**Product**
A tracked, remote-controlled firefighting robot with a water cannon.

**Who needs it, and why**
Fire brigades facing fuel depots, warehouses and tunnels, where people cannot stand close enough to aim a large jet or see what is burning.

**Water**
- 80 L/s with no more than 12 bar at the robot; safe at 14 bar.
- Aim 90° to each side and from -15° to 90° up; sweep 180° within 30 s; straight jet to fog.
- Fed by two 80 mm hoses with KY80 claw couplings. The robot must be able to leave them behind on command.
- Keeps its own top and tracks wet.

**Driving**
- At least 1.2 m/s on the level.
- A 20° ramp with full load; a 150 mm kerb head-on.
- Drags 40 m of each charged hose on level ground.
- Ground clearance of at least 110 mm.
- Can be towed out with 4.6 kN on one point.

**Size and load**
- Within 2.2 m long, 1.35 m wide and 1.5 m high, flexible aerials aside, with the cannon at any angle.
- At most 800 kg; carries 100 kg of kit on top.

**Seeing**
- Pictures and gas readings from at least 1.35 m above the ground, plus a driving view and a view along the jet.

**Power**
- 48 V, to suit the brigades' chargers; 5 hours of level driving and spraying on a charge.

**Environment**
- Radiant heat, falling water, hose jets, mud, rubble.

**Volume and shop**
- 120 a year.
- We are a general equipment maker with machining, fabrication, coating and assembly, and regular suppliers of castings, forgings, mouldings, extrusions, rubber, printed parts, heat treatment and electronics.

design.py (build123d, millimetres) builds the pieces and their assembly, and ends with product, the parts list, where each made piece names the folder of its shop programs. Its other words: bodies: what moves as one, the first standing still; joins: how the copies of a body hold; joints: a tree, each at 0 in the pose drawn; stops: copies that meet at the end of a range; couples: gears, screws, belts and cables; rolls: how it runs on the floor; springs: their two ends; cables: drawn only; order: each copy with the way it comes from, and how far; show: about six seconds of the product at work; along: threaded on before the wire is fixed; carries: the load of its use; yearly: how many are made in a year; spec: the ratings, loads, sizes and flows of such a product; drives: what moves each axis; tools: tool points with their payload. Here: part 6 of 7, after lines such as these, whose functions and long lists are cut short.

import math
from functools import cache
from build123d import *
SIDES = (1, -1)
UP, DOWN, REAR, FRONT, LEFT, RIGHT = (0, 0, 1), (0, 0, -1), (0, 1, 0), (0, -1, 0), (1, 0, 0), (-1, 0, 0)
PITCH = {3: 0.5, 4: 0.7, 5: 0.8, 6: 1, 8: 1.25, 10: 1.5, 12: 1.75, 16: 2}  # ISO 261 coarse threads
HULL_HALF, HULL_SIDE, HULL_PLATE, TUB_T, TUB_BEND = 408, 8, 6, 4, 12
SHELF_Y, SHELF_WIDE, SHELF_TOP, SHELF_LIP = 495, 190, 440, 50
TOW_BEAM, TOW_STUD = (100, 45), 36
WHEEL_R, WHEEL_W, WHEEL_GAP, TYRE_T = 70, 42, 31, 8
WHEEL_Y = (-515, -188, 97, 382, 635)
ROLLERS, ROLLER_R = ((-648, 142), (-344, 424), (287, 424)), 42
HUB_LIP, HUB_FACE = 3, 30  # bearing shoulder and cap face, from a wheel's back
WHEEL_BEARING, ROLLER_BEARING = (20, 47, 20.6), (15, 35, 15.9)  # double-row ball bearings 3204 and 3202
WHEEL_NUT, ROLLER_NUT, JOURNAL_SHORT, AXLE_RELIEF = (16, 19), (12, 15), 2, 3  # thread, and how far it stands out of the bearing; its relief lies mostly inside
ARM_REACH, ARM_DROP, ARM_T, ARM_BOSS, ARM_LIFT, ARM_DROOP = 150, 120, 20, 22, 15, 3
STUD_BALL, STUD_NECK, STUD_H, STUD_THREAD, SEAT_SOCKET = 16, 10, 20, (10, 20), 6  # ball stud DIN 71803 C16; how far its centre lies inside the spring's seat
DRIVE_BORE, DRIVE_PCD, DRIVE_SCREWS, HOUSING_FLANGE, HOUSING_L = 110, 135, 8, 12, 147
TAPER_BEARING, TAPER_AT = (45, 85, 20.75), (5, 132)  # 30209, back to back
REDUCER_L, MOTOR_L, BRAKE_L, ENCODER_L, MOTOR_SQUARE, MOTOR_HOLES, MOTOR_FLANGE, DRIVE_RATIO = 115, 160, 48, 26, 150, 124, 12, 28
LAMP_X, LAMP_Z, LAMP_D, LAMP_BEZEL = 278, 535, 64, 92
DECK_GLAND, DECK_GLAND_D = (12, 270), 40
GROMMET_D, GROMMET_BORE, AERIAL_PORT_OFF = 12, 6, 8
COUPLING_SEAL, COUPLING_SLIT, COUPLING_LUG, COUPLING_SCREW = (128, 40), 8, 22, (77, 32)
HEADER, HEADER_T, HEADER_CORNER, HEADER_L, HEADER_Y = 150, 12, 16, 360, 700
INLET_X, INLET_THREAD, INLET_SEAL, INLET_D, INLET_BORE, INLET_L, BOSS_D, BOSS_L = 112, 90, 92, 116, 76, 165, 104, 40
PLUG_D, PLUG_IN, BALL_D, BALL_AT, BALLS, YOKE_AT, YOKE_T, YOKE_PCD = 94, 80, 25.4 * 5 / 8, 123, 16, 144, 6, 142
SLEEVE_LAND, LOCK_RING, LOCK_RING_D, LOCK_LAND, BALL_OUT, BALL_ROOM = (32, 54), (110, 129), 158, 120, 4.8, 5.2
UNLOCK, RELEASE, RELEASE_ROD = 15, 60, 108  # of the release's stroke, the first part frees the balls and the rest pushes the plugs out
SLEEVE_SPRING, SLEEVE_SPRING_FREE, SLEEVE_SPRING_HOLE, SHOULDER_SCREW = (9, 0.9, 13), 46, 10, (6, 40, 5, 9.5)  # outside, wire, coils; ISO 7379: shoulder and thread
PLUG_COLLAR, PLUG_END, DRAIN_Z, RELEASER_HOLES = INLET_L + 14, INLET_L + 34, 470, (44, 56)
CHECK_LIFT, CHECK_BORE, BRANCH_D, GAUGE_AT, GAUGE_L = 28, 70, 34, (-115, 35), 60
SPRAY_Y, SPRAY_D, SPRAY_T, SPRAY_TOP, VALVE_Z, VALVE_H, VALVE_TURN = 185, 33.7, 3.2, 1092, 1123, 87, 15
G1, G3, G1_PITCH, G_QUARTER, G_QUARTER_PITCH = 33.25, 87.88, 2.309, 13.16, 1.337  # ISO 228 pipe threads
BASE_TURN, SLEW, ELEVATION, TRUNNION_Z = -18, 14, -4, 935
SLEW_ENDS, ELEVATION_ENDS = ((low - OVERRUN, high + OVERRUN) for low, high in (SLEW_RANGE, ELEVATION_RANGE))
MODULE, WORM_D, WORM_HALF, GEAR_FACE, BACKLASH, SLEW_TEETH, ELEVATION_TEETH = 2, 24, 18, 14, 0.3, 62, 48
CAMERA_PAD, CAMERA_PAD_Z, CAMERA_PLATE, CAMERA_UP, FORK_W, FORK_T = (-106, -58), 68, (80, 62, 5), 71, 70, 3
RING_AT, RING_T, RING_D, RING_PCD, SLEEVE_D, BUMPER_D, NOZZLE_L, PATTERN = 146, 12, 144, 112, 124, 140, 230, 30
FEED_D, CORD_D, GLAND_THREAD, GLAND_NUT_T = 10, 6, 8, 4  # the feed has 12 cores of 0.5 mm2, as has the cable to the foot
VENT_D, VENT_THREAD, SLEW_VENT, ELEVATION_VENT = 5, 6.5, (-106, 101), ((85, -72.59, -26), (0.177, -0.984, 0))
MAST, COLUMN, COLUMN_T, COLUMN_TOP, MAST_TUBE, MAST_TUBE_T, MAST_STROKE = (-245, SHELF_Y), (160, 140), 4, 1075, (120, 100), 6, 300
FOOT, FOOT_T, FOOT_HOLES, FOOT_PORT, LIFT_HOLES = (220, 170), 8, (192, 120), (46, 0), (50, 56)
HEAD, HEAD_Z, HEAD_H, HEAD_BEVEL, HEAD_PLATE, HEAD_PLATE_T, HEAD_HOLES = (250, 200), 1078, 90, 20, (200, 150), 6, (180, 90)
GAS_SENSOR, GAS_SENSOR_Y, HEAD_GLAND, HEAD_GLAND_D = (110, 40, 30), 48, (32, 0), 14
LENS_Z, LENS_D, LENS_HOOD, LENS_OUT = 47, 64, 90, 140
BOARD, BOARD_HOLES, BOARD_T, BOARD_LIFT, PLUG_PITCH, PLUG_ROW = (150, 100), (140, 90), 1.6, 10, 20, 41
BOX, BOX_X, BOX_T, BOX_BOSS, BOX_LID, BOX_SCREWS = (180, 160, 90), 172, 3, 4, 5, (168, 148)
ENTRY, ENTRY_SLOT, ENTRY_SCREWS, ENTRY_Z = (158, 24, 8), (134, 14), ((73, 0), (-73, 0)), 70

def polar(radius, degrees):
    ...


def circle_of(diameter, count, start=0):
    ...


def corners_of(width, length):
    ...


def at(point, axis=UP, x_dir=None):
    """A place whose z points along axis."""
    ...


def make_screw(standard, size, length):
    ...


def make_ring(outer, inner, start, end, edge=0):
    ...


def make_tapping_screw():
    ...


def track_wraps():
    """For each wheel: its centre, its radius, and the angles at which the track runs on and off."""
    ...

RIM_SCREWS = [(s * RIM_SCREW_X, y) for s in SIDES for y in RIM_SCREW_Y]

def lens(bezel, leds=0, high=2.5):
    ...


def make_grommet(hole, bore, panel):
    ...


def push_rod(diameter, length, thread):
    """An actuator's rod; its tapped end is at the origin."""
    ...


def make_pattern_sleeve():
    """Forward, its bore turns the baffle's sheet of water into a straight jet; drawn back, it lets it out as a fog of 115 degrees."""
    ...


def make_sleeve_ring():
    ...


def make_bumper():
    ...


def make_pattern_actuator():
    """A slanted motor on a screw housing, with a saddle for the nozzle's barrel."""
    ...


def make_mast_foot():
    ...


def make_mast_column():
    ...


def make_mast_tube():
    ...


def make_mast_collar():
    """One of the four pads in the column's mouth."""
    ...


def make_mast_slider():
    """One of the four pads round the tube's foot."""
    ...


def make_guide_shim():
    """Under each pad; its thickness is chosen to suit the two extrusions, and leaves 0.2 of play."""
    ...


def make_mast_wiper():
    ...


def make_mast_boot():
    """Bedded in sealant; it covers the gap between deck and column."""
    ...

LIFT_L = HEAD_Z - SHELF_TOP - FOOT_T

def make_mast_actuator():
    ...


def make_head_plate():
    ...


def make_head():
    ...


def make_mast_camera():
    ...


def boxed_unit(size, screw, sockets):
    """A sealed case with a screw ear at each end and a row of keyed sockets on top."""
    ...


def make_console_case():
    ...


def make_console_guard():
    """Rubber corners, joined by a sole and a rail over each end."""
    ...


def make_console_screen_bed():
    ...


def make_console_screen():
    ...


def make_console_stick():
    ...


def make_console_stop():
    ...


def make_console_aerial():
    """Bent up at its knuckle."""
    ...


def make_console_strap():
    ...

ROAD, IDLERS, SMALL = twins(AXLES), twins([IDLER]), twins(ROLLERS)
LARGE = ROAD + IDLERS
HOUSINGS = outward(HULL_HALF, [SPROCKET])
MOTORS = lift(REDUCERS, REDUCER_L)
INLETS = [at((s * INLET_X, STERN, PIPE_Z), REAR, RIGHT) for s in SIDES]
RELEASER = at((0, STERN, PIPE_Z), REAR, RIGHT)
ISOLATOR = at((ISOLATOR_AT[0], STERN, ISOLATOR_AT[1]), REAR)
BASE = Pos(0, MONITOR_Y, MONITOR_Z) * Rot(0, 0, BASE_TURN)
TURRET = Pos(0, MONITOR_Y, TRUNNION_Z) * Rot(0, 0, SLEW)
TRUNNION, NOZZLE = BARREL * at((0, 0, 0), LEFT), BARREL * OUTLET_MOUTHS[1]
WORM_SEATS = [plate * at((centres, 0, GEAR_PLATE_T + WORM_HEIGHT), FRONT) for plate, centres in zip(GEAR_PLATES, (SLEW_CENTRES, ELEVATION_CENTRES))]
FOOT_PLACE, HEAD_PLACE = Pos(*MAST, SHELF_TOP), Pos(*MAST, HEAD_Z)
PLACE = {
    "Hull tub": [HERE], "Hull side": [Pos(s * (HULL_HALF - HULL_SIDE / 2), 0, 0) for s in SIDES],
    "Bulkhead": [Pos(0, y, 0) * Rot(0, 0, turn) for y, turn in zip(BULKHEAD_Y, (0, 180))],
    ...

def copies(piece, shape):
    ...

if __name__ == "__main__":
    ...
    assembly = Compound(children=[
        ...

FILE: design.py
        *copies("Pattern sleeve", make_pattern_sleeve()),  # Pattern sleeve
        *copies("Sleeve ring", make_sleeve_ring()),  # Sleeve ring
        *copies("Sleeve ring screw", make_screw("ISO4762", 5, 20)),  # Sleeve ring screw
        *copies("Bumper", make_bumper()),  # Bumper
        *copies("Pattern actuator", make_pattern_actuator()),  # Pattern actuator
        *copies("Pattern rod", push_rod(14, 68, 6)),  # Pattern rod
        *copies("Pattern motor screw", make_screw("ISO4762", 3, 5)),  # Pattern motor screw
        *copies("Pattern rod screw", make_screw("ISO4762", 6, 25)),  # Pattern rod screw
        *copies("Pattern actuator screw", make_screw("ISO4762", 4, 16)),  # Pattern actuator screw
        *copies("Mast foot", make_mast_foot()),  # Mast foot
        *copies("Mast column", make_mast_column()),  # Mast column
        *copies("Mast tube", make_mast_tube()),  # Mast tube
        *copies("Foot screw", make_screw("ISO4762", 6, 14)),  # Foot screw
        *copies("Foot grommet", make_grommet(GROMMET_D, GROMMET_BORE, FOOT_T)),  # Foot grommet
        *copies("Mast actuator", make_mast_actuator()),  # Mast actuator
        *copies("Mast actuator screw", make_screw("ISO10642", 6, 20)),  # Mast actuator screw
        *copies("Mast rod", push_rod(22, LIFT_L - 152, 10)),  # Mast rod
        *copies("Mast rod screw", make_screw("ISO4762", 10, 25)),  # Mast rod screw
        *copies("Mast collar", make_mast_collar()),  # Mast collar
        *copies("Collar screw", make_screw("ISO7380", 5, 16)),  # Collar screw
        *copies("Mast slider", make_mast_slider()),  # Mast slider
        *copies("Slider screw", make_screw("ISO4762", 4, 16)),  # Slider screw
        *copies("Guide shim", make_guide_shim()),  # Guide shim
        *copies("Mast wiper", make_mast_wiper()),  # Mast wiper
        *copies("Mast boot", make_mast_boot()),  # Mast boot
        *copies("Boot screw", make_screw("ISO7380", 4, 8)),  # Boot screw
        *copies("Head plate", make_head_plate()),  # Head plate
        *copies("Head grommet", make_grommet(HEAD_GLAND_D, 6, HEAD_PLATE_T)),  # Head grommet
        *copies("Head", make_head()),  # Head
        *copies("Head screw", make_tapping_screw()),  # Head screw
        *copies("Gas sensor", boxed_unit(GAS_SENSOR, 4, 1)),  # Gas sensor
        *copies("Gas sensor screw", make_screw("ISO4762", 4, 8)),  # Gas sensor screw
        *copies("Mast camera", make_mast_camera()),  # Mast camera
        *copies("Mast camera glass", lens(LENS_D + 8, 8)),  # Mast camera glass
        *copies("Mast camera screw", make_screw("ISO4762", 4, 16)),  # Mast camera screw
        *copies("Console case", make_console_case()),  # Console case
        *copies("Console guard", make_console_guard()),  # Console guard
        *copies("Console strap", make_console_strap()),  # Console strap
        *copies("Console screen bed", make_console_screen_bed()),  # Console screen bed
        *copies("Console screen", make_console_screen()),  # Console screen
        *copies("Console stick", make_console_stick()),  # Console stick
        *copies("Console key", make_ring(14, 0, 0, 3, 0.8)),  # Console key
        *copies("Console stop", make_console_stop()),  # Console stop
        *copies("Console aerial", make_console_aerial()),  # Console aerial
    ])


def made(name, material, finish, threads=None):
    return {"folder": name.lower().replace(" ", "_"), "material": material, "finish": finish, **({"threads": threads} if threads else {})}


def bought(name, grams, finish, material, threads=None):
    return {"bought": name, "grams": grams, "finish": finish, "material": material, **({"threads": threads} if threads else {})}


def bright(screw):
    return {"bought": f"{screw} A4", "finish": "stainless steel"}


def thread(male, size, start, end, pitch=None):
    return {"male": male, "d": size, "pitch": pitch or PITCH[size], "from": list(start), "to": list(end)}


def tapped(size, points, start, end):
    return [thread(False, size, (*p, start), (*p, end)) for p in points]


def axle_threads(bearing, size, nut):
    face = WHEEL_GAP + HUB_LIP + bearing[2]
    return [thread(True, size, (0, 0, s * (face + nut)), (0, 0, s * (face - JOURNAL_SHORT + AXLE_RELIEF))) for s in SIDES]


S235, S355, DRAWING, STAINLESS, STEEL, RACE = "mild steel S235", "structural steel S355", "steel DC01", "stainless steel 304", "steel", "bearing steel 100Cr6"
HARD_STAINLESS = "stainless steel 420"
SPONGE = "foam"  # closed-cell EPDM sponge
ALLOY, SHEET_ALLOY, PROFILE, CASTING = "aluminium 6061-T6", "aluminium 5052-H32", "aluminium 6063-T6", "aluminium A356"
ORANGE, RED, DARK, BLACK, GREY = "#f5791f paint", "#d4162c paint", "#2e3033 paint", "#18181a paint", "#70747a paint"
ANODISED, MAROON, ZINC, RUBBER, GLASS = "#242326 anodised aluminium", "#3c282c anodised aluminium", "zinc steel", "black rubber", "#1c2024 plastic"
GOLD, SEALANT = "#d8a030 anodised aluminium", "#c85f18 rubber"
REDUCER = "planetary reducer 28:1, size 142, hollow output 40, 450 N m rated, 900 peak"
MOTOR = "brushless motor 48 V 3 kW 3000 rpm, with 16 N m spring brake and encoder"
GEARMOTOR_UNIT = "bevel gear motor 24 V 60 W, 80 rpm, 5 N m, hollow output, multi-turn absolute encoder with RS-485, IP67"
PATTERN_UNIT = "nozzle actuator 24 V 15 W, 600 N, 6 mm/s, stroke 30, with end switches"
RELEASER_UNIT = "linear actuator 24 V 20 W, 1000 N, 5 mm/s, stroke 60, with end switches"
COUPLING_UNIT = "pull-proof grip pipe clamp 114.3, PN16, with EPDM sleeve"
LIFT_UNIT = "linear actuator 24 V 40 W, 500 N, 20 mm/s, stroke 300, self-locking, with end switches"
SWIVEL_UNIT = "thin-section four-point ball bearing, stainless, 80 x 100 x 10"
TRUNNION_UNIT = "thin-section four-point ball bearing, stainless, 90 x 106 x 8"
WORM_UNIT = "angular contact ball bearing 7001, sealed, 12 x 28 x 8"
VALVE_UNIT = "solenoid valve G1, 24 V 14 W, 16 bar, normally shut"
BOX_UNIT = "die-cast box 180 x 160 x 95 with gasketed lid and vent membrane, IP67"
LAMP_UNIT = "LED work lamp M64, 24 V 9 W, IP68"
ISOLATOR_UNIT = "rotary battery isolator switch 60 V 300 A, lockable, with panel gasket and covered rear studs, IP67"
CONSOLE_UNIT = "radio control console with screen, sticks and stop button"

pieces = {
    "Hull tub": made("Hull tub", S235, DARK),
    "Hull side": made("Hull side", S355, DARK),
    "Bulkhead": made("Bulkhead", S235, DARK),
    "Stringer": made("Stringer", S235, DARK),
    "Mast shelf": made("Mast shelf", S235, DARK),
    "Floor rail": made("Floor rail", S235, DARK),
    "Ballast bar": made("Ballast bar", S235, DARK),
    "Tow beam": made("Tow beam", S235, DARK),
    "Tow eye": bought("swivel lifting ring M16, 2 t", 550, "black paint", STEEL, [thread(True, 16, (0, 0, 0), (0, 0, -TOW_STUD))]),
    "Tow eye plate": made("End plate", S235, ZINC),
    "Tow eye nut": {"bought": "ISO4032 M16"},
    "Hull nut": {"bought": "CLINCH M6"},
    "Drain plug": bought("rubber duckbill drain valve for a 20 hole", 4, RUBBER, "rubber EPDM"),
    "Belly gasket": made("Belly gasket", SPONGE, RUBBER),
    "Belly spacer": bought("stainless spacer 6.4 x 10 x 3.5", 1.3, "stainless steel", STAINLESS),
    "Belly cover": made("Belly cover", S235, DARK),
    "Belly screw": bright("ISO7380 M6x20"),
    "Frame inner plate": made("Frame inner plate", S235, BLACK),
    "Frame outer plate": made("Frame outer plate", S235, BLACK),
    "Frame top": made("Frame top", S235, BLACK),
    "Tension plate": made("Tension plate", S235, BLACK),
    "Frame spacer": made("Frame spacer", S235, BLACK),
    "Rebound pin": made("Rebound pin", S235, BLACK),
    "Backing plate": made("End plate", S235, ZINC),
    "Frame bolt": {"bought": "ISO4762 M16x40"},
    "Skirt post": made("Skirt post", S235, BLACK),
    "Skirt": made("Skirt", SHEET_ALLOY, "white paint"),
    "Skirt screw": bright("ISO7380 M6x14"),
    "Tension block": made("Tension block", "steel C45", ZINC),
    "Tension rod": {"bought": "ISO4017 M16x90"},
    "Tension nut": {"bought": "ISO4032 M16"},
    "Wheel arm": made("Wheel arm", S355, BLACK),
    "Arm bush": made("Arm bush", "phosphor bronze", "bronze"),
    "Arm pin": made("Arm pin", "steel C45", ZINC),
    "Pin circlip": bought("external circlip DIN 471 20 x 1.2", 2, "blackened steel", "spring steel"),
    "Ball stud": bought("ball stud DIN 71803 C16, M10, hardened and zinc plated", 42, ZINC, STEEL, [thread(True, STUD_THREAD[0], (0, 0, -STUD_H), (0, 0, -STUD_H - STUD_THREAD[1]))]),
    "Spring seat": made("Spring seat", "free-cutting steel 11SMnPb30", ZINC),
    "Spring guide": made("Spring guide", "free-cutting steel 11SMnPb30", ZINC),
    "Spring": made("Spring", "spring steel", BLACK),
    "Bump stop": bought("polyurethane buffer 20 x 10, 90 Shore A, with M6 stud", 9, RUBBER, "polyurethane rubber", [thread(True, 6, (0, 0, 0), (0, 0, -10))]),
    "Wheel axle": made("Wheel axle", "steel C45", ZINC, axle_threads(WHEEL_BEARING, *WHEEL_NUT)),
    "Idler axle": made("Idler axle", "steel C45", ZINC, axle_threads(WHEEL_BEARING, *WHEEL_NUT)),
    "Roller axle": made("Roller axle", "steel C45", ZINC, axle_threads(ROLLER_BEARING, *ROLLER_NUT)),
    "Road wheel": made("Road wheel", ALLOY, ANODISED),
    "Tyre": made("Tyre", "rubber NR", "#38383a rubber"),
    "Idler": made("Idler", ALLOY, MAROON),
    "Roller": made("Roller", ALLOY, ANODISED),
    "Wheel bearing inner": bought("double-row ball bearing 3204-2RS C3, 20 x 47 x 20.6", 45, "steel", RACE),
    "Wheel bearing outer": bought("double-row ball bearing 3204-2RS C3, 20 x 47 x 20.6", 115, "steel", RACE),
    "Wheel washer": bought("hardened washer ISO 7089 M16, 300 HV", 11, "zinc steel", STEEL),
    "Wheel nut": {"bought": "ISO4032 M16"},
    "Wheel cap": made("Wheel cap", ALLOY, ANODISED),
    "Wheel cap screw": {"bought": "ISO10642 M5x25"},
    "Roller bearing inner": bought("double-row ball bearing 3202-2RS C3, 15 x 35 x 15.9", 19, "steel", RACE),
    "Roller bearing outer": bought("double-row ball bearing 3202-2RS C3, 15 x 35 x 15.9", 47, "steel", RACE),
    "Roller washer": bought("hardened washer ISO 7089 M12, 300 HV", 6, "zinc steel", STEEL),
    "Roller nut": {"bought": "ISO4032 M12"},
    "Roller cap": made("Roller cap", ALLOY, MAROON),
    "Roller cap screw": {"bought": "ISO10642 M5x16"},
    "Track": bought("rubber track belt 150 x 60 x 64, flame-retardant, with steel cores and cords", 24000, "#403e3e rubber", "rubber"),
    "Bearing housing": made("Bearing housing", "steel C45", BLACK),
    "Housing O-ring": {"bought": "ORING 107x2"},
    "Housing screw": {"bought": "ISO4762 M10x35"},
    "Taper cup": bought("taper roller bearing 30209, 45 x 85 x 20.75", 158, "ground steel", RACE),
    "Taper cone": bought("taper roller bearing 30209, 45 x 85 x 20.75", 322, "ground steel", RACE),
    "Shaft seal": bought("shaft seal DIN 3760 AS 55 x 85 x 8, double lip", 55, RUBBER, "rubber NBR"),
    "Drive shaft": made("Drive shaft", "alloy steel 42CrMo4", "steel", [thread(True, TAPER_BEARING[0], (0, 0, -7), (0, 0, TAPER_AT[0] - 1), 1.5)]),
    "Shaft lock nut": bought("self-locking shaft nut KM9, M45 x 1.5", 115, "steel", STEEL, [thread(False, 45, (0, 0, 0), (0, 0, 10), 1.5)]),
    "Hub key": bought("parallel key DIN 6885 A 14 x 9 x 40, heat-treated", 37, "steel", "alloy steel 42CrMo4"),
    "Reducer key": bought("parallel key DIN 6885 A 12 x 8 x 40, heat-treated", 28, "steel", "alloy steel 42CrMo4"),
    "Sprocket hub": made("Sprocket hub", "alloy steel 42CrMo4", ZINC),
    "Sprocket": made("Sprocket", "steel C45", BLACK),
    "Sprocket screw": {"bought": "ISO4762 M10x30"},
    "End plate": made("End plate", S235, ZINC),
    "End plate screw": {"bought": "ISO4762 M16x35"},
    "Reducer housing": bought(REDUCER, 7500, GREY, "cast iron and steel", tapped(10, circle_of(DRIVE_PCD, DRIVE_SCREWS, 22.5), 0, 20) + tapped(10, corners_of(MOTOR_HOLES, MOTOR_HOLES), REDUCER_L, REDUCER_L - 16)),
    "Reducer output": bought(REDUCER, 4800, "steel", STEEL),
    "Reducer input": bought(REDUCER, 450, "steel", STEEL),
    "Motor housing": bought(MOTOR, 3200, BLACK, "aluminium"),
    "Motor stator": bought(MOTOR, 6400, "copper", "electrical steel and copper"),
    "Motor rotor": bought(MOTOR, 4900, "steel", "steel and magnets"),
    "Motor brake": bought(MOTOR, 3100, ZINC, STEEL),
    "Motor encoder": bought(MOTOR, 120, "black plastic", "PBT"),
    "Motor screw": {"bought": "ISO4762 M10x25"},
    "Battery": bought("lithium iron phosphate battery 51.2 V 100 Ah in a sealed steel case, with BMS, protection and thermistor", 46000, GREY, "steel and cells"),
    "Battery screw": {"bought": "ISO4762 M8x16"},
    "Equipment plate": made("Equipment plate", SHEET_ALLOY, "aluminium"),
    "Equipment screw": {"bought": "ISO4762 M8x16"},
    "Motor driver": bought("brushless motor driver 48 V, 80 A, 200 A peak, CAN, with brake output", 1500, "#2a4a7a paint", "aluminium"),
    "Contactor": bought("DC contactor 48 V 400 A with precharge", 450, "black plastic", "PBT"),
    "Isolator": bought(ISOLATOR_UNIT, 350, "black plastic", "PBT"),
    "Isolator handle": bought(ISOLATOR_UNIT, 30, "red plastic", "PBT"),
    "Isolator screw": bright("ISO4762 M6x16"),
    "Charge diode": bought("potted ideal-diode module 100 V 50 A", 110, "black plastic", "aluminium"),
    "Main fuse": bought("fuse 80 V 200 A in its holder", 160, "#c8c8c0 plastic", "PBT"),
    "Converter fuse": bought("fuse 80 V 20 A in its sealed holder", 40, "black plastic", "PBT"),
    "Charge fuse": bought("fuse 80 V 25 A in its sealed holder", 45, "black plastic", "PBT"),
    "Converter": bought("DC converter 48 V to 24 V 15 A and 12 V 8 A", 520, "aluminium", "aluminium"),
    "Command radio": bought("radio modem 433 MHz, 24 V 3 W", 140, BLACK, "aluminium"),
    "Video radio": bought("video transmitter 1.4 GHz, 12 V 10 W", 220, BLACK, "aluminium"),
    "Computer": bought("sealed computer with four video inputs and CAN, 12 V 12 W", 380, GREY, "aluminium"),
    "Tilt sensor": bought("two-axis tilt sensor with gyro, CAN, 24 V 1 W, IP67", 110, GREY, "aluminium"),
    "Large unit screw": {"bought": "ISO4762 M5x8"},
    "Small unit screw": {"bought": "ISO4762 M4x8"},
    "Control board": made("Control board", "FR4", "green plastic"),
    "Twin bridge": bought("motor driver chip DRV8432, HSOP-36 with its heat slug on top", 2, "black plastic", "epoxy"),
    "Bridge heat sink": bought("finned heat sink 17 x 17 x 20, 18 K/W, with thermal adhesive", 7, BLACK, "aluminium"),
    "Board post": bought("hexagon standoff M3 x 10, male and female", 2, "brass", "brass", [thread(True, 3, (0, 0, 0), (0, 0, -5)), thread(False, 3, (0, 0, BOARD_LIFT), (0, 0, BOARD_LIFT - 7))]),
    "Board screw": {"bought": "ISO4762 M3x6"},
    "Control box": bought(BOX_UNIT, 800, GREY, "aluminium", tapped(3, corners_of(*BOARD_HOLES), BOX_T + BOX_BOSS, 1.5) + tapped(4, corners_of(*BOX_SCREWS), BOX[2], BOX[2] - 12)
                          + [thread(False, 4, (x, s * BOX[1] / 2, ENTRY_Z), (x, s * (BOX[1] / 2 - BOX_T), ENTRY_Z)) for s in SIDES for x, _ in ENTRY_SCREWS]),
    "Box lid": bought(BOX_UNIT, 300, GREY, "aluminium"),
    "Box screw": {"bought": "ISO4762 M5x10"},
    "Lid screw": {"bought": "ISO4762 M4x12"},
    "Rear cable entry": bought("split cable entry strip for 7 cables of 4 to 10, IP66", 40, "black plastic", "PA6"),
    "Front cable entry": bought("split cable entry strip for 7 cables of 3 to 10, IP66", 40, "black plastic", "PA6"),
    "Entry screw": {"bought": "ISO4762 M4x12"},
    "Monitor plate": made("Monitor plate", STAINLESS, "stainless steel"),
    "Beam screw": {"bought": "ISO10642 M6x16"},
    "Riser flange": made("Riser flange", STAINLESS, "stainless steel"),
    "Elbow": bought("butt-weld elbow EN 10253 114.3 x 3, 90 degrees, R 102", 1330, "stainless steel", STAINLESS),
    "Main pipe": made("Main pipe", STAINLESS, "stainless steel"),
    "Pipe coupling": bought(COUPLING_UNIT, 1300, "stainless steel", STAINLESS, [thread(False, 10, *[(-x, COUPLING_SCREW[0], s * COUPLING_SCREW[1]) for x in (COUPLING_SLIT / 2, COUPLING_LUG)]) for s in SIDES]),
    "Coupling sleeve": bought(COUPLING_UNIT, 140, RUBBER, "rubber EPDM"),
    "Coupling screw": bright("ISO4762 M10x45"),
    "Header": made("Header", STAINLESS, "stainless steel"),
    "Header stub": made("Header stub", STAINLESS, "stainless steel"),
    "Header cap": made("Header cap", STAINLESS, "stainless steel"),
    "Drain valve": bought("mini ball valve G1/4 with a long tail, shut", 55, "brass", "brass", [thread(True, G_QUARTER, (0, 0, 0), (0, 0, -HEADER_T), G_QUARTER_PITCH)]),
    "Pressure sensor": bought("pressure transmitter G1/4, 0 to 25 bar, 4 to 20 mA, 24 V, IP67", 90, "stainless steel", STAINLESS, [thread(True, G_QUARTER, (0, 0, 0), (0, 0, -HEADER_T), G_QUARTER_PITCH)]),
    "Inlet boss": made("Inlet boss", STAINLESS, "stainless steel", [thread(False, INLET_THREAD, (0, 0, -TUB_T - 12), (0, 0, 10 - TUB_T - BOSS_L), 2)]),
    "Inlet body": made("Inlet body", ALLOY, ANODISED, [thread(True, INLET_THREAD, (0, 0, 4.5 - TUB_T - BOSS_L), (0, 0, -21), 2)]),
    "Inlet O-ring": {"bought": "ORING 87x3"},
    "Check valve body": bought("full-bore insert check valve DN80, PN16", 520, "stainless steel", STAINLESS),
    "Check valve disc": bought("full-bore insert check valve DN80, PN16", 165, "stainless steel", STAINLESS),
    "Locking ball": bought("stainless bearing ball 5/8 inch, 440C, hardened to 58 HRC", 16, "stainless steel", "stainless steel 440C"),
    "Release sleeve": made("Release sleeve", ALLOY, "#2446a8 anodised aluminium"),
    "Lock ring": made("Lock ring", HARD_STAINLESS, "stainless steel"),
    "Lock ring screw": bright("ISO10642 M5x30"),
    "Sleeve spring": made("Sleeve spring", STAINLESS, "stainless steel"),
    "Hose plug": made("Hose plug", HARD_STAINLESS, "stainless steel", [thread(True, G3, (0, 0, PLUG_END), (0, 0, PLUG_COLLAR + 4.5), G1_PITCH)]),
    "Hose coupling": bought("fire hose claw coupling KY80, female G3, with its gaskets", 520, GOLD, "aluminium", [thread(False, G3, (0, 0, -19), (0, 0, 0), G1_PITCH)]),
    "Plug O-ring": {"bought": "ORING 85x3"},
    "Release yoke": made("Release yoke", STAINLESS, "stainless steel"),
    "Yoke screw": bought("stainless shoulder screw ISO 7379, 6 x 40, M5", 13, "stainless steel", STAINLESS, [thread(True, SHOULDER_SCREW[2], (0, 0, -SHOULDER_SCREW[1]), (0, 0, -SHOULDER_SCREW[1] - SHOULDER_SCREW[3]))]),
    "Yoke washer": bright("ISO7089 M8"),
    "Release actuator": bought(RELEASER_UNIT, 520, BLACK, "aluminium"),
    "Release rod": bought(RELEASER_UNIT, 95, "chrome", STAINLESS, tapped(8, [(0, 0)], 0, -20)),
    "Release rod screw": {"bought": "ISO4762 M8x20"},
    "Release actuator screw": {"bought": "ISO4762 M6x16"},
    "Spray pipe": made("Spray pipe", STAINLESS, ORANGE),
    "Spray union": bought("compression union 33.7 x G1", 290, "stainless steel", STAINLESS, [thread(True, G1, (0, 0, 15), (0, 0, VALVE_Z - SPRAY_TOP + 16), G1_PITCH)]),
    "Spray valve": bought(VALVE_UNIT, 950, "stainless steel", STAINLESS, [thread(False, G1, (0, 0, a), (0, 0, b), G1_PITCH) for a, b in ((0, 18), (VALVE_H, VALVE_H - 18))] + [thread(True, 10, (109, 0, 40), (118, 0, 40))]),
    "Valve coil": bought(VALVE_UNIT, 480, "black plastic", "epoxy and copper", [thread(True, 20, (88, 0, 0), (88, 0, -11), 1.5), thread(False, 4, (90, -28, 40), (90, -20, 40))]),
    "Valve cap": bought(VALVE_UNIT, 110, "chrome", STAINLESS, tapped(10, [(0, 0)], 0, 11)),
    "Coil nut": bought(VALVE_UNIT, 25, "chrome", "brass", [thread(False, 20, (0, 0, 0), (0, 0, 11), 1.5)]),
    "Coil screw": bright("ISO7380 M4x6"),
    "Spray head": made("Spray head", ALLOY, ANODISED, [thread(True, G1, (0, 0, -16), (0, 0, -4), G1_PITCH)]),
    "Spray cap": made("Spray cap", ALLOY, ANODISED),
    "Spray cap screw": {"bought": "ISO10642 M6x16 A4"},
    "Hood": made("Hood", DRAWING, ORANGE),
    "Nose": made("Nose", DRAWING, ORANGE),
    "Sensor panel": made("Sensor panel", DRAWING, ORANGE),
    "Left side": made("Left side", DRAWING, ORANGE),
    "Right side": made("Right side", DRAWING, ORANGE),
    "Front baffle": made("Front baffle", DRAWING, ORANGE),
    "Rear baffle": made("Rear baffle", DRAWING, ORANGE),
    "Hood back": made("Hood back", DRAWING, ORANGE),
    "Rear rail": made("Rear rail", DRAWING, ORANGE),
    "Deck ledge": made("Deck ledge", DRAWING, ORANGE),
    "Tail": made("Tail", DRAWING, ORANGE),
    "Aerial bracket": made("Aerial bracket", S355, ORANGE),
    "Front deck": made("Front deck", DRAWING, ORANGE),
    "Rear deck": made("Rear deck", DRAWING, ORANGE),
    "Left rail": made("Left rail", DRAWING, ORANGE),
    "Right rail": made("Right rail", DRAWING, ORANGE),
    "Tray floor": made("Tray floor", DRAWING, ORANGE),
    "Tray end": made("Tray end", DRAWING, ORANGE),
    "Body shim": made("Body shim", STAINLESS, "stainless steel"),
    "Clinch nut": {"bought": "CLINCH M6"},
    "Tail nut": {"bought": "CLINCH M6"},
    "Tray screw": bright("ISO7380 M6x12"),
    "Deck screw": bright("ISO7380 M6x10"),
    "Body screw": bright("ISO7380 M6x10"),
    "Nose screw": bright("ISO7380 M6x14"),
    "Hatch gasket": made("Hatch gasket", SPONGE, RUBBER),
    "Hatch spacer": bought("stainless spacer 6.4 x 10 x 3.5", 1.3, "stainless steel", STAINLESS),
    "Deck hatch": made("Deck hatch", DRAWING, ORANGE),
    "Hatch screw": bright("ISO7380 M6x14"),
    "Pad seal": bought("self-adhesive EPDM sponge ring 195 x 250 x 18, squeezed to 12", 48, RUBBER, "rubber EPDM sponge"),
    "Spray grommet": bought("rubber pipe grommet for a 44 hole in 2, DN25", 6, RUBBER, "rubber EPDM"),
    "Seam seal": bought("bead of polyurethane seam sealant, 0.3 m", 2, SEALANT, "polyurethane rubber"),
    "End seal": bought("bead of polyurethane seam sealant, 0.9 m", 4, SEALANT, "polyurethane rubber"),
    "Deck gland": bought("cable gland M40 with a split three-hole insert, IP66", 95, "black plastic", "PA6", [thread(True, DECK_GLAND_D, (0, 0, 0), (0, 0, -12), 1.5)]),
    "Gland nut": bought("panel nut M40 x 1.5", 24, "brass", "brass", [thread(False, DECK_GLAND_D, (0, 0, 0), (0, 0, 5), 1.5)]),
    "Tail grommet": bought("rubber grommet for a 12 hole in 2, 6 bore", 1, RUBBER, "rubber EPDM"),
    "Lamp": bought(LAMP_UNIT, 420, "#b8b6b0 paint", "aluminium", [thread(True, LAMP_D, (0, 0, 0), (0, 0, -50), 1.5)]),
    "Lamp glass": bought(LAMP_UNIT, 18, GLASS, "glass"),
    "Lamp nut": bought("panel nut M64 x 1.5", 60, "brass", "brass", [thread(False, LAMP_D, (0, 0, 0), (0, 0, 7), 1.5)]),
    "Nose camera": bought("driving camera M32, 12 V 2 W, IP68", 170, "stainless steel", STAINLESS, [thread(True, 32, (0, 0, 0), (0, 0, -55), 1.5)]),
    "Nose camera glass": bought("driving camera M32, 12 V 2 W, IP68", 4, GLASS, "glass"),
    "Nose camera nut": bought("panel nut M32 x 1.5", 13, "brass", "brass", [thread(False, 32, (0, 0, 0), (0, 0, 5), 1.5)]),
    "Range finder": bought("laser range finder M18, 24 V 1 W", 40, "black plastic", "PBT", [thread(True, 18, (0, 0, 0), (0, 0, -50), 1)]),
    "Range finder glass": bought("laser range finder M18, 24 V 1 W", 1, GLASS, "glass"),
    "Range finder nut": bought("panel nut M18 x 1", 8, "brass", "brass", [thread(False, 18, (0, 0, 0), (0, 0, 4), 1)]),
    "Sonar": bought("ultrasonic sensor M18, 24 V 0.5 W", 60, "stainless steel", STAINLESS, [thread(True, 18, (0, 0, 0), (0, 0, -50), 1)]),
    "Sonar glass": bought("ultrasonic sensor M18, 24 V 0.5 W", 1, "#8a8a88 plastic", "epoxy"),
    "Sonar nut": bought("panel nut M18 x 1", 8, "brass", "brass", [thread(False, 18, (0, 0, 0), (0, 0, 4), 1)]),
    "Stop button": bought("emergency stop button 22 mm, two break contacts, 48 V 6 A, IP67", 60, "red plastic", "PA6", [thread(True, 22, (0, 0, 0), (0, 0, -15), 1)]),
    "Key switch": bought("key switch 22 mm, 48 V 6 A, IP67", 70, "chrome", "zinc", [thread(True, 22, (0, 0, 0), (0, 0, -15), 1)]),
    "Charging socket": bought("charging socket 22 mm with cap, 60 V 30 A, IP67", 55, "black plastic", "PA6", [thread(True, 22, (0, 0, 0), (0, 0, -15), 1)]),
    "Switch nut": bought("panel nut M22 x 1", 9, "brass", "brass", [thread(False, 22, (0, 0, 0), (0, 0, 5), 1)]),
    "Beacon cup": bought("warning beacon with sounder, 24 V 5 W, IP67", 520, "stainless steel", STAINLESS),
    "Beacon dome": bought("warning beacon with sounder, 24 V 5 W, IP67", 45, "#d01424 plastic", "PC"),
    "Beacon screw": bright("ISO4762 M6x12"),
    "Command aerial": bought("whip aerial 433 MHz with M16 foot", 110, "stainless steel", STAINLESS, [thread(True, 16, (0, 0, 0), (0, 0, -14), 1)]),
    "Video aerial": bought("whip aerial 1.4 GHz with M16 foot", 110, BLACK, STAINLESS, [thread(True, 16, (0, 0, 0), (0, 0, -14), 1)]),
    "Aerial nut": bought("panel nut M16 x 1", 5, "brass", "brass", [thread(False, 16, (0, 0, 0), (0, 0, 4), 1)]),
    "Monitor base": made("Monitor base", ALLOY, "#5a1418 anodised aluminium"),
    "Base screw": {"bought": "ROD M16x50"},
    "Base nut": {"bought": "ISO4032 M16"},
    "Joint O-ring": {"bought": "ORING 78x2.5"},
    "Slew plate": made("Slew plate", ALLOY, "aluminium"),
    "Elevation plate": made("Elevation plate", ALLOY, ANODISED),
    "Gear plate screw": {"bought": "ISO10642 M6x16"},
    "Slew wheel": bought("throated worm wheel, module 2, 62 teeth, one start, bore 102 H7 with keyway", 500, "bronze", "phosphor bronze"),
    "Slew hub": made("Slew hub", "phosphor bronze", "bronze"),
    "Elevation wheel": bought("throated worm wheel, module 2, 48 teeth, one start, bore 72 H7 with keyway", 410, "bronze", "phosphor bronze"),
    "Elevation hub": made("Elevation hub", ALLOY, ANODISED),
    "Rim key": bought("parallel key DIN 6885 A 8 x 7 x 20", 8, "steel", "steel C45"),
    "Elevation wheel screw": {"bought": "ISO4762 M8x60"},
    "Slew stop": {"bought": "ISO4762 M6x20"},
    "Slew lug": {"bought": "ISO4762 M6x8"},
    "Elevation stop": {"bought": "ISO4762 M8x16"},
    "Stop pin": bought("hardened dowel pin 10 m6 x 40, steel, ISO 8734", 25, "ground steel", "hardened steel, 60 HRC"),
    "Swivel bearing inner": bought(SWIVEL_UNIT, 60, "steel", HARD_STAINLESS),
    "Swivel bearing outer": bought(SWIVEL_UNIT, 95, "steel", HARD_STAINLESS),
    "Swivel circlip": bought("external circlip 80 x 2.5, without lugs", 22, "stainless steel", "stainless spring steel 301"),
    "Swivel O-ring": {"bought": "ORING 75x3"},
    "Trunnion bearing inner": bought(TRUNNION_UNIT, 45, "steel", HARD_STAINLESS),
    "Trunnion bearing outer": bought(TRUNNION_UNIT, 70, "steel", HARD_STAINLESS),
    "Trunnion O-ring": {"bought": "ORING 85x3"},
    "Outlet O-ring": {"bought": "ORING 88x2.5"},
    "Worm": made("Worm", HARD_STAINLESS, "stainless steel"),
    "Worm block": made("Worm block", ALLOY, "aluminium"),
    "Block dowel": {"bought": "ISO2338 5x12"},
    "Worm bearing inner": bought(WORM_UNIT, 7, "steel", RACE),
    "Worm bearing outer": bought(WORM_UNIT, 15, "steel", RACE),
    "Worm shim": bought("precision shim ring 22 x 28, from a set of 0.2 to 0.8", 1, "steel", "spring steel"),
    "Worm strap": made("Worm strap", STAINLESS, "stainless steel"),
    "Worm block screw": {"bought": "ISO4762 M5x55"},
    "Gearmotor": bought(GEARMOTOR_UNIT, 620, GREY, "zinc and steel"),
    "Gearmotor output": bought(GEARMOTOR_UNIT, 45, "steel", STEEL),
    "Gearmotor screw": {"bought": "ISO4762 M4x50"},
    "Left slew cover": made("Left slew cover", "PA12", "#1c1c1e plastic"),
    "Right slew cover": made("Right slew cover", "PA12", "#1c1c1e plastic"),
    "Slew seal": made("Slew seal", "rubber EPDM", RUBBER),
    "Cover sealant": bought("bead of polyurethane seam sealant, 1 m", 6, "#1c1c1e rubber", "polyurethane rubber"),
    "Override stub": made("Override stub", STAINLESS, "stainless steel"),
    "Override screw": bright("ISO4762 M4x45"),
    "Override seal": bought("shaft seal 17 x 25 x 4", 2, RUBBER, "rubber NBR"),
    "Feed gland": bought("cable gland M16 x 1.5 for cords of 5 to 10, with sealing washer, IP68", 6, "black plastic", "PA6", [thread(True, 16, (0, 0, 0), (0, 0, -GLAND_THREAD), 1.5)]),
    "Feed gland nut": bought("panel nut M16 x 1.5", 4, "brass", "brass", [thread(False, 16, (0, 0, 0), (0, 0, GLAND_NUT_T), 1.5)]),
    "Cord gland": bought("cable gland M12 x 1.5 for cords of 3.5 to 7, with sealing washer, IP68", 4, "black plastic", "PA6", [thread(True, 12, (0, 0, 0), (0, 0, -GLAND_THREAD), 1.5)]),
    "Cord gland nut": bought("panel nut M12 x 1.5", 3, "brass", "brass", [thread(False, 12, (0, 0, 0), (0, 0, GLAND_NUT_T), 1.5)]),
    "Case vent": bought("stainless screw-in membrane vent M5 with sealing washer, IP68", 1.5, "stainless steel", STAINLESS, [thread(True, VENT_D, (0, 0, 0), (0, 0, -VENT_THREAD))]),
    "Vent nut": {"bought": "ISO4035 M5"},
    "Elevation gasket": bought("self-adhesive EPDM strip 2 x 8, 0.63 m, its ends bonded", 12, RUBBER, "rubber EPDM"),
    "Elevation cover": made("Elevation cover", "ASA", "#202228 plastic"),
    "Knob seal": bought("shaft seal 17 x 25 x 4", 2, RUBBER, "rubber NBR"),
    "Grease plug": bought("blind rubber grommet for a 12 hole in 3", 1, RUBBER, "rubber EPDM"),
    "Monitor plug": bought("keyed round connector with its plug, M16, 12 pins, 8 A, IP67", 48, "chrome", "brass", [thread(True, 16, (0, 0, 0), (0, 0, -9), 1)]),
    "Monitor plug nut": bought("panel nut M16 x 1", 5, "brass", "brass", [thread(False, 16, (0, 0, 0), (0, 0, 4), 1)]),
    "Cover screw": bright("ISO7380 M4x12"),
    "Monitor body": made("Monitor body", CASTING, RED),
    "Socket screw": bright("ISO10642 M6x16"),
    "Knob": bought("disc handwheel 90 with a steel hub, bore 10 with a flat", 130, "#2a2c32 plastic", "PA6-GF30 and steel"),
    "Knob screw": {"bought": "ISO4762 M4x16"},
    "Trunnion": made("Trunnion", ALLOY, "#d4162c anodised aluminium"),
    "Trunnion screw": bright("ISO10642 M6x16"),
    "Outlet": made("Outlet", CASTING, RED),
    "Camera plate": made("Camera plate", SHEET_ALLOY, RED),
    "Camera bracket": made("Camera bracket", STAINLESS, "stainless steel"),
    "Fork screw": bright("ISO7380 M6x18"),
    "Camera screw": bright("ISO7380 M6x12"),
    "Monitor camera": bought("flameproof camera with infrared lamps, 12 V 4 W, IP68", 900, "stainless steel", STAINLESS, [thread(False, 6, (s * FORK_W / 2, 0, -40), (s * (FORK_W / 2 - 12), 0, -40)) for s in SIDES]),
    "Monitor camera glass": bought("flameproof camera with infrared lamps, 12 V 4 W, IP68", 10, GLASS, "glass"),
    "Nozzle body": made("Nozzle body", ALLOY, ANODISED),
    "Nozzle screw": bright("ISO4762 M6x18"),
    "Spider": made("Spider", ALLOY, ANODISED),
    "Stem": made("Stem", STAINLESS, "stainless steel"),
    "Stem screw": {"bought": "ISO4762 M10x40 A4"},
    "Baffle": made("Baffle", ALLOY, ANODISED),
    "Baffle screw": bright("ISO4762 M8x60"),
    "Sleeve O-ring": {"bought": "ORING 83x3"},
    "Pattern sleeve": made("Pattern sleeve", ALLOY, ANODISED),
    "Sleeve ring": made("Sleeve ring", ALLOY, "#ececec paint"),
    "Sleeve ring screw": {"bought": "ISO4762 M5x20"},
    "Bumper": made("Bumper", "rubber EPDM", "#1a1a1c rubber"),
    "Pattern actuator": bought(PATTERN_UNIT, 850, "#2c2c2e paint", "aluminium"),
    "Pattern rod": bought(PATTERN_UNIT, 70, "chrome", STAINLESS, tapped(6, [(0, 0)], 0, -15)),
    "Pattern motor screw": bought(PATTERN_UNIT, 1, "stainless steel", STAINLESS),
    "Pattern rod screw": bright("ISO4762 M6x25"),
    "Pattern actuator screw": {"bought": "ISO4762 M4x16"},
    "Mast foot": made("Mast foot", ALLOY, BLACK),
    "Mast column": made("Mast column", PROFILE, BLACK),
    "Mast tube": made("Mast tube", PROFILE, ANODISED),
    "Foot screw": {"bought": "ISO4762 M6x14"},
    "Foot grommet": bought("rubber grommet for a 12 hole in 8, 6 bore", 2, RUBBER, "rubber EPDM"),

    "Mast actuator": bought(LIFT_UNIT, 1500, "aluminium", "aluminium", tapped(6, corners_of(*LIFT_HOLES), 0, 14)),
    "Mast actuator screw": {"bought": "ISO10642 M6x20"},
    "Mast rod": bought(LIFT_UNIT, 650, "chrome", STAINLESS, tapped(10, [(0, 0)], 0, -25)),
    "Mast rod screw": {"bought": "ISO4762 M10x25"},
    "Mast collar": made("Mast collar", "acetal (POM)", "black plastic"),
    "Collar screw": bright("ISO7380 M5x16"),
    "Mast slider": made("Mast slider", "acetal (POM)", "black plastic"),
    "Slider screw": {"bought": "ISO4762 M4x16"},
    "Guide shim": made("Guide shim", STAINLESS, "stainless steel"),
    "Mast wiper": made("Mast wiper", "rubber EPDM", RUBBER),
    "Mast boot": made("Mast boot", "PA12", "#18181a plastic"),
    "Boot screw": bright("ISO7380 M4x8"),
    "Head plate": made("Head plate", ALLOY, ANODISED),
    "Head grommet": bought("rubber grommet for a 14 hole, 6 bore", 2, RUBBER, "rubber EPDM"),
    "Head": made("Head", "PA12", "#18181a plastic"),
    "Head screw": {"bought": "TAPPING 4.2x16"},
    "Gas sensor": bought("six-channel gas, temperature and humidity sensor, 12 V 2 W", 260, GREY, "aluminium"),
    "Gas sensor screw": {"bought": "ISO4762 M4x8"},
    "Mast camera": bought("visible and thermal camera, 12 V 6 W, IP67", 650, "stainless steel", "aluminium", [thread(False, 4, (s * LENS_D / 2, 0, -8), (s * (LENS_D / 2 - 10), 0, -8)) for s in SIDES]),
    "Mast camera glass": bought("visible and thermal camera, 12 V 6 W, IP67", 10, GLASS, "glass"),
    "Mast camera screw": {"bought": "ISO4762 M4x16"},
    "Console case": bought(CONSOLE_UNIT, 4200, "#f25a28 plastic", "PC-ABS"),
    "Console guard": bought(CONSOLE_UNIT, 600, RUBBER, "TPU"),
    "Console strap": bought(CONSOLE_UNIT, 60, "#1c1c20 fabric", "webbing"),
    "Console screen bed": bought(CONSOLE_UNIT, 90, RUBBER, "rubber EPDM"),
    "Console screen": bought(CONSOLE_UNIT, 220, GLASS, "glass"),
    "Console stick": bought(CONSOLE_UNIT, 40, "black plastic", "PA6"),
    "Console key": bought(CONSOLE_UNIT, 4, "stainless steel", STAINLESS),
    "Console stop": bought(CONSOLE_UNIT, 15, "red plastic", "PA6"),
    "Console aerial": bought(CONSOLE_UNIT, 30, "black plastic", "PA6"),
    "Pin shim": bought("shim ring DIN 988 20 x 28, from a set of 0.5 to 2", 4, "steel", "spring steel"),
}


def way(place, local=UP):
    """A direction of a place, in the product's frame."""
    return [round(v, 6) for v in (place * Pos(*local)).position - place.position]


def point(place, *local):
    return [round(v, 3) for v in (place * Pos(*local or (0, 0, 0))).position]


def every(*pieces):
    return [f"{piece}-{k + 1}" for piece in pieces for k in range(len(PLACE[piece]))]


def share(index, shares, *pieces):
    """One of so many equal shares of each piece's copies."""
    return [copy for piece in pieces for copy in every(piece)[index * len(PLACE[piece]) // shares:(index + 1) * len(PLACE[piece]) // shares]]


def place_of(copy):
    piece, _, number = copy.rpartition("-")
    return PLACE[piece][int(number) - 1]


def joined(how, small, large):
    """Each copy of small with its own copy of large."""
    return [[copy, large[k * len(large) // len(small)], how] for k, copy in enumerate(small)]


def put(copies, direction, travel=150):
    return [{"put": copies, "from": list(direction), "travel": travel}]


def fit(copies, travel=60, local=UP):
    """Copies come in along their own axes; those that point one way go in together."""
    ways = {}
    for copy in copies:
        ways.setdefault(tuple(v + 0 for v in way(place_of(copy), local)), []).append(copy)
    return [step for direction, alike in ways.items() for step in put(alike, direction, travel)]


def group(name, first, steps, direction=None, travel=150, path=None):
    """Built aside on first, then brought in."""
    return [{"group": name, "steps": [{"put": first}, *steps]}, {"put": [f"@{name}"], **({"path": path} if path else {"from": list(direction), "travel": travel})}]


def hinge(name, on, place, span=None, local=UP, **more):
    return {"name": name, "type": "hinge", "on": on, "moves": name, "at": point(place), "axis": way(place, local), **({"range": span} if span else {}), **more}


def slide(name, on, place, span, **more):
    return {**hinge(name, on, place, span, **more), "type": "slide"}


HANDS = ("left", "right")
STATIONS = [f"{hand} {k + 1}" for hand in HANDS for k in range(len(WHEEL_Y))]
LARGE_NAMES = [f"{name} {k}" for name in [f"wheel {station}" for station in STATIONS] + [f"idler {hand}" for hand in HANDS] for k in "ab"]
SMALL_NAMES = [f"roller {hand} {n + 1} {k}" for hand in HANDS for n in range(len(ROLLERS)) for k in "ab"]
BALL_NAMES = [f"ball {hand} {n + 1}" for hand in HANDS for n in range(BALLS)]
PUSHED_OUT = {f"{hand} hose": RELEASE - UNLOCK for hand in HANDS}
LARGE_WHEELS, TYRES = every("Road wheel", "Idler"), every("Tyre")
CONSOLE_PARTS = every("Console case", "Console guard", "Console strap", "Console screen bed", "Console screen", "Console stick", "Console key", "Console stop", "Console aerial")
HATCH_NUTS = every("Clinch nut")[-len(PLACE["Hatch screw"]):]
LEDGE_NUTS = every("Clinch nut")[len(RIM_SCREWS):-len(HATCH_NUTS)]

# The tracks and the tensioners count to the hull, though the tracks run round and the tensioners slide when set
bodies = {
    "hull": ["Hull tub-1"],
    **{f"arm {station}": share(k, 10, "Wheel arm", "Arm bush", "Wheel axle", "Ball stud") + share(k, 12, "Wheel bearing inner", "Wheel washer", "Wheel nut") for k, station in enumerate(STATIONS)},
    **{f"spring seat {station}": share(k, 10, "Spring seat") for k, station in enumerate(STATIONS)},
    **{name: [LARGE_WHEELS[k], *TYRES[k:k + 1], *share(k, len(LARGE), "Wheel bearing outer", "Wheel cap", "Wheel cap screw")] for k, name in enumerate(LARGE_NAMES)},
    **{name: share(k, len(SMALL), "Roller", "Roller bearing outer", "Roller cap", "Roller cap screw") for k, name in enumerate(SMALL_NAMES)},
    **{f"{hand} drive": share(k, 2, "Drive shaft", "Taper cone", "Shaft lock nut", "Hub key", "Reducer key", "Sprocket hub", "Sprocket", "Sprocket screw", "End plate", "End plate screw", "Reducer output") for k, hand in enumerate(HANDS)},
    **{f"{hand} rotor": share(k, 2, "Motor rotor", "Reducer input") for k, hand in enumerate(HANDS)},
    **{f"{hand} check valve": share(k, 2, "Check valve disc") for k, hand in enumerate(HANDS)},
    "hose release": every("Release rod", "Release rod screw", "Release yoke", "Yoke washer", "Sleeve spring"),
    **{f"{hand} sleeve": share(k, 2, "Release sleeve", "Lock ring", "Lock ring screw", "Yoke screw") for k, hand in enumerate(HANDS)},
    **{f"{hand} hose": share(k, 2, "Hose plug", "Plug O-ring", "Hose coupling") for k, hand in enumerate(HANDS)},
    **{name: [ball] for name, ball in zip(BALL_NAMES, every("Locking ball"))},
    "isolator": every("Isolator handle"),
    "slew worm": share(0, 2, "Worm", "Worm bearing inner", "Gearmotor output") + every("Override stub", "Override screw"),
    "slew": share(0, 2, "Rim key") + every("Monitor body", "Slew wheel", "Slew hub", "Socket screw", "Swivel bearing outer", "Trunnion bearing outer", "Elevation plate", "Elevation gasket", "Elevation cover", "Elevation stop", "Slew lug", "Slew seal",
                                           "Knob seal", "Grease plug", "Cord gland", "Cord gland nut")
            + share(1, 2, "Feed gland", "Feed gland nut", "Case vent", "Vent nut", "Gear plate screw", "Block dowel", "Worm block", "Worm strap", "Worm bearing outer", "Worm shim", "Worm block screw", "Gearmotor", "Gearmotor screw", "Cover screw"),
    "elevation worm": share(1, 2, "Worm", "Worm bearing inner", "Gearmotor output") + every("Knob", "Knob screw"),
    "elevation": every("Trunnion", "Trunnion screw", "Outlet", "Elevation wheel", "Elevation hub", "Elevation wheel screw", "Stop pin", "Camera plate", "Camera bracket", "Fork screw", "Camera screw", "Monitor camera", "Monitor camera glass", "Nozzle body", "Nozzle screw", "Spider",
                       "Stem", "Stem screw", "Baffle", "Baffle screw", "Sleeve O-ring", "Pattern actuator", "Pattern actuator screw", "Pattern motor screw", "Trunnion bearing inner", "Trunnion O-ring", "Outlet O-ring")
                 + share(1, 2, "Rim key", "Swivel O-ring", "Joint O-ring") + ["Swivel bearing inner-3"],
    "pattern": every("Pattern sleeve", "Sleeve ring", "Sleeve ring screw", "Bumper", "Pattern rod", "Pattern rod screw"),
    "mast": every("Mast tube", "Mast slider", "Slider screw", "Mast rod", "Mast rod screw", "Head plate", "Head grommet", "Head", "Head screw", "Gas sensor", "Gas sensor screw", "Mast camera", "Mast camera glass", "Mast camera screw")
            + share(1, 2, "Guide shim"),
}

across = lambda place: at(tuple(place.position), LEFT)
joints = [
    *[hinge(f"{hand} drive", "hull", across(place)) for hand, place in zip(HANDS, HOUSINGS)],
    *[hinge(f"{hand} rotor", "hull", across(place)) for hand, place in zip(HANDS, MOTORS)],
    *[hinge(f"arm {station}", "hull", across(place), [-ARM_DROOP, ARM_LIFT]) for station, place in zip(STATIONS, PLACE["Wheel arm"])],
    # Each seat turns back on its ball as far as its arm swings.
    *[hinge(f"spring seat {station}", f"arm {station}", across(place), {"tilt": [-1, 1], "lean": [-1, 1], "turn": [-ARM_LIFT, ARM_DROOP]}, type="ball") for station, place in zip(STATIONS, PLACE["Ball stud"])],
    *[hinge(name, f"arm {STATIONS[k // 2]}" if k < len(ROAD) else "hull", across(place)) for k, (name, place) in enumerate(zip(LARGE_NAMES, LARGE))],
    *[hinge(name, "hull", across(place)) for name, place in zip(SMALL_NAMES, SMALL)],
    hinge("slew", "hull", BASE, [end - SLEW for end in SLEW_ENDS]), hinge("slew worm", "hull", WORM_SEATS[0]),
    hinge("elevation", "slew", TURRET, [end - ELEVATION for end in ELEVATION_ENDS], RIGHT), hinge("elevation worm", "slew", WORM_SEATS[1]),
    slide("pattern", "elevation", NOZZLE * Pos(0, 0, RING_AT), [-PATTERN, 0]),  # from fog to straight jet
    slide("mast", "hull", HEAD_PLACE, [0, MAST_STROKE]),
    hinge("isolator", "hull", ISOLATOR, [0, 90], holds_by=every("Isolator handle", "Isolator")),  # from on to off
    # Past UNLOCK the yoke pushes the plugs ahead of it.
    slide("hose release", "hull", RELEASER * Pos(0, 0, YOKE_AT), [0, RELEASE], after=PUSHED_OUT),
    *[slide(f"{hand} sleeve", "hose release", inlet * Pos(0, 0, YOKE_AT), [0, UNLOCK]) for hand, inlet in zip(HANDS, INLETS)],
    *[slide(name, "hull", place_of(ball), [0, BALL_ROOM], after={f"{HANDS[k // BALLS]} sleeve": UNLOCK}, holds_by=[ball, f"Lock ring-{k // BALLS + 1}"]) for k, (name, ball) in enumerate(zip(BALL_NAMES, every("Locking ball")))],
    *[slide(f"{hand} hose", "hull", inlet * Pos(0, 0, BALL_AT), [0, PLUG_IN + 8], comes_out=True, after={"hose release": UNLOCK, **{name: BALL_OUT for name in BALL_NAMES if hand in name}}) for hand, inlet in zip(HANDS, INLETS)],
    *[slide(f"{hand} check valve", "hull", place, [0, CHECK_LIFT], local=DOWN, holds_by="load") for hand, place in zip(HANDS, PLACE["Check valve disc"])],
]

couples = [
    *[{"follows": f"{hand} rotor", "drive": f"{hand} drive", "ratio": DRIVE_RATIO, "between": share(k, 2, "Reducer input", "Reducer output"), "unit": True} for k, hand in enumerate(HANDS)],
    *[{"follows": name, "drive": f"{HANDS[side]} drive", "between": [wheel, f"Sprocket-{side + 1}"], "belt": f"Track-{side + 1}"}
      for name, wheel in zip(LARGE_NAMES + SMALL_NAMES, TYRES + every("Idler", "Roller")) for side in [int("right" in name)]],
    {"follows": "slew worm", "drive": "slew", "ratio": SLEW_TEETH, "between": ["Worm-1", "Slew wheel-1"]},
    {"follows": "elevation worm", "drive": "elevation", "ratio": -ELEVATION_TEETH, "between": ["Worm-2", "Elevation wheel-1"]},
]

BODY_WELDS = [("Hood", "Nose"), ("Sensor panel", "Nose"), ("Hood back", "Hood"), ("Tail", "Rear rail"), *[(wall, f"{hand} side") for hand in ("Left", "Right") for wall in ("Hood", "Nose", "Hood back", "Rear rail", "Tail")]]
# All screws and nuts get medium threadlocker; pipe threads, and screws that pass the hull, get sealant. Bushes, ball studs, taper bearings, swivels, worms and O-rings are greased.
joins = [
    # MIG fillet welds
    *joined("weld", every("Hull side", "Bulkhead", "Stringer", "Floor rail", "Ballast bar", "Tow beam"), ["Hull tub-1"]), *[[a, b, "weld"] for a in every("Stringer") for b in every("Bulkhead")],
    *[[a, b, "weld"] for a in every("Bulkhead", "Mast shelf", "Tow beam") for b in every("Hull side")],
    *[join for piece in ("Frame top", "Tension plate", "Frame spacer", "Rebound pin") for plate in ("Frame inner plate", "Frame outer plate") for join in joined("weld", every(piece), every(plate))],
    *joined("weld", every("Skirt post"), every("Frame outer plate")),
    # TIG seams, ground flush outside; the baffles, ledges and sensor panel are spot-welded
    *[[f"{a}-1", f"{b}-1", "weld"] for a, b in BODY_WELDS], *[join for piece in ("Front baffle", "Rear baffle") for join in joined("weld", every(piece), ["Left side-1", "Right side-1"])],
    *joined("weld", every("Deck ledge"), ["Hood back-1", "Rear rail-1"]), *joined("weld", every("Aerial bracket"), ["Rear rail-1"]), *joined("weld", every("Tray floor"), ["Left rail-1", "Right rail-1"]),
    *joined("weld", every("Tray end"), every("Tray floor")), *joined("weld", every("Tray end"), ["Left rail-1", "Right rail-1"]),
    *joined("weld", every("Monitor plate", "Elbow"), ["Riser flange-1"]), *joined("weld", every("Elbow", "Spray pipe"), ["Main pipe-1"]), *joined("weld", every("Header cap", "Header stub", "Inlet boss"), ["Header-1"]),
    ["Pipe coupling-1", "Main pipe-1", "clamp"], ["Pipe coupling-1", "Header stub-1", "clamp"],
    ["Mast foot-1", "Mast column-1", "weld"], ["Head plate-1", "Mast tube-1", "weld"],
    ["Twin bridge-1", "Control board-1", "solder"], ["Bridge heat sink-1", "Twin bridge-1", "glue"],
    *[join for piece in ("Arm bush", "Wheel axle") for join in joined("press", every(piece), every("Wheel arm"))],
    *joined("press", every("Spring guide"), every("Frame top")), *joined("press", every("Roller axle"), every("Frame outer plate")), *joined("press", every("Idler axle"), every("Tension block")),
    *joined("press", every("Wheel bearing outer"), LARGE_WHEELS), *joined("press", every("Roller bearing outer"), every("Roller")),
    *joined("snap", every("Pin circlip"), every("Arm pin")), ["Swivel circlip-1", "Monitor base-1", "snap"],
    *joined("glue", TYRES, every("Road wheel")), ["Bumper-1", "Pattern sleeve-1", "glue"], ["Mast wiper-1", "Mast column-1", "glue"],
    *[join for piece in ("Taper cup", "Shaft seal") for join in joined("press", every(piece), every("Bearing housing"))], *joined("press", every("Taper cone"), every("Drive shaft")),
    *joined("press", every("Worm bearing inner"), every("Worm")), *joined("press", ["Trunnion bearing outer-1", "Swivel bearing outer-3"], ["Monitor body-1"]),
    *joined("press", ["Trunnion bearing inner-1", "Swivel bearing inner-3"], ["Trunnion-1"]),
    *joined("press", every("Clinch nut")[:len(RIM_SCREWS)], ["Left side-1", "Right side-1"]), *joined("press", LEDGE_NUTS, every("Deck ledge")), *joined("press", HATCH_NUTS, ["Rear deck-1"]),
    *joined("press", every("Hull nut"), ["Hull tub-1"]), *joined("press", every("Tail nut"), ["Tail-1"]), ["Spider-1", "Nozzle body-1", "press"],
    ["Pad seal-1", "Monitor plate-1", "glue"], *joined("glue", every("Seam seal"), ["Rear deck-1"]), *joined("glue", every("End seal"), ["Front deck-1", "Rear deck-1"]), ["Spray grommet-1", "Rear deck-1", "snap"],
    *joined("snap", every("Drain plug"), ["Hull tub-1"]), *joined("snap", every("Tail grommet"), ["Tail-1"]),
    *joined("press", every("Block dowel"), every("Slew plate", "Elevation plate")), ["Stop pin-1", "Elevation hub-1", "press"],
    *joined("press", every("Slew wheel", "Elevation wheel"), every("Slew hub", "Elevation hub")),
    ["Slew seal-1", "Monitor body-1", "glue"], ["Knob seal-1", "Elevation cover-1", "press"], ["Grease plug-1", "Elevation cover-1", "snap"],
    ["Cover sealant-1", "Left slew cover-1", "glue"], ["Elevation gasket-1", "Elevation plate-1", "glue"], ["Override seal-1", "Left slew cover-1", "press"],
    ["Foot grommet-1", "Mast foot-1", "snap"], ["Head grommet-1", "Head plate-1", "snap"],
    ["Spray union-1", "Spray pipe-1", "crimp"],  # the union's nut squeezes a ferrule onto the pipe
    ["Console guard-1", "Rear deck-1", "rests"], ["Console guard-1", "Tray floor-1", "rests"],
]


def wheel_steps(k, outer):
    """The inner or the outer wheels of one side, with their bearings, washers, nuts and caps."""
    steps, axis, chosen = [], (SIDES[k] if outer else -SIDES[k], 0, 0), []
    for kind, names, wheels, tyres in (("Wheel", LARGE_NAMES, LARGE_WHEELS, TYRES), ("Roller", SMALL_NAMES, every("Roller"), [])):
        for n, name in enumerate(names):
            if HANDS[k] in name and (n % 2 == k) == outer:
                bearing = share(n, len(names), f"{kind} bearing outer", f"{kind} bearing inner")
                steps += group(name, [wheels[n]], fit(tyres[n:n + 1]) + put(bearing, axis, 60), axis, 80)
                chosen.append((n, len(names), kind))
    return steps + [step for part in ("washer", "nut", "cap", "cap screw") for step in fit([copy for n, count, kind in chosen for copy in share(n, count, f"{kind} {part}")], 50)]


def frame_steps(k):
    """One track frame, with its arms, springs and inner wheels."""
    mine, out = (lambda *pieces: share(k, 2, *pieces)), (SIDES[k], 0, 0)
    steps = fit(mine("Frame spacer"), local=DOWN) + put(mine("Frame top"), UP, 120) + put(mine("Tension plate"), DOWN, 250) + put(mine("Frame outer plate"), out) + fit(mine("Rebound pin"), 80) + fit(mine("Skirt post"))
    steps += [{"put": mine("Tension rod"), "path": [[0, 92, 0], [0, 0, -250]]}] + put(mine("Tension nut"), FRONT, 220) + put(mine("Tension block"), FRONT, 220) + fit(mine("Idler axle"), 150)
    steps += fit(mine("Spring guide"), 250) + fit(mine("Bump stop"), 150) + put(mine("Spring"), DOWN, 260)
    for n in range(5 * k, 5 * k + 5):
        arm = lambda *pieces: share(n, 10, *pieces)
        steps += group(f"arm {n + 1}", arm("Wheel arm"), fit(arm("Arm bush")) + fit(arm("Wheel axle"), 120) + fit(arm("Ball stud")) + fit(arm("Spring seat")), DOWN, 160)
    steps += fit(mine("Roller axle"), 150) + fit(mine("Arm pin"), 90) + fit(mine("Pin shim"), 20) + fit(mine("Pin circlip"), 20) + wheel_steps(k, outer=False)
    return group(f"{HANDS[k]} frame", mine("Frame inner plate"), steps, out, 250) + [{"put": [bolt], "path": [[-50 * SIDES[k], 0, 0], [0, -120 * (place_of(bolt).position.Y > SHELF_Y - SHELF_WIDE), 0], [0, 0, 400]]} for bolt in mine("Backing plate", "Frame bolt")]


def track_steps(k):
    """The track goes on from the side with the sprocket lying in it; the outer wheels then shut its horns in."""
    mine = lambda *pieces: share(k, 2, *pieces)
    inward = (0, *polar(-1, sum(track_wraps()[0][2:]) / 2))
    return (group(f"{HANDS[k]} track", mine("Track"), put(mine("Sprocket"), inward, 60), (SIDES[k], 0, 0), 200)
            + fit(mine("Sprocket screw")) + fit(mine("End plate")) + fit(mine("End plate screw")) + wheel_steps(k, outer=True))
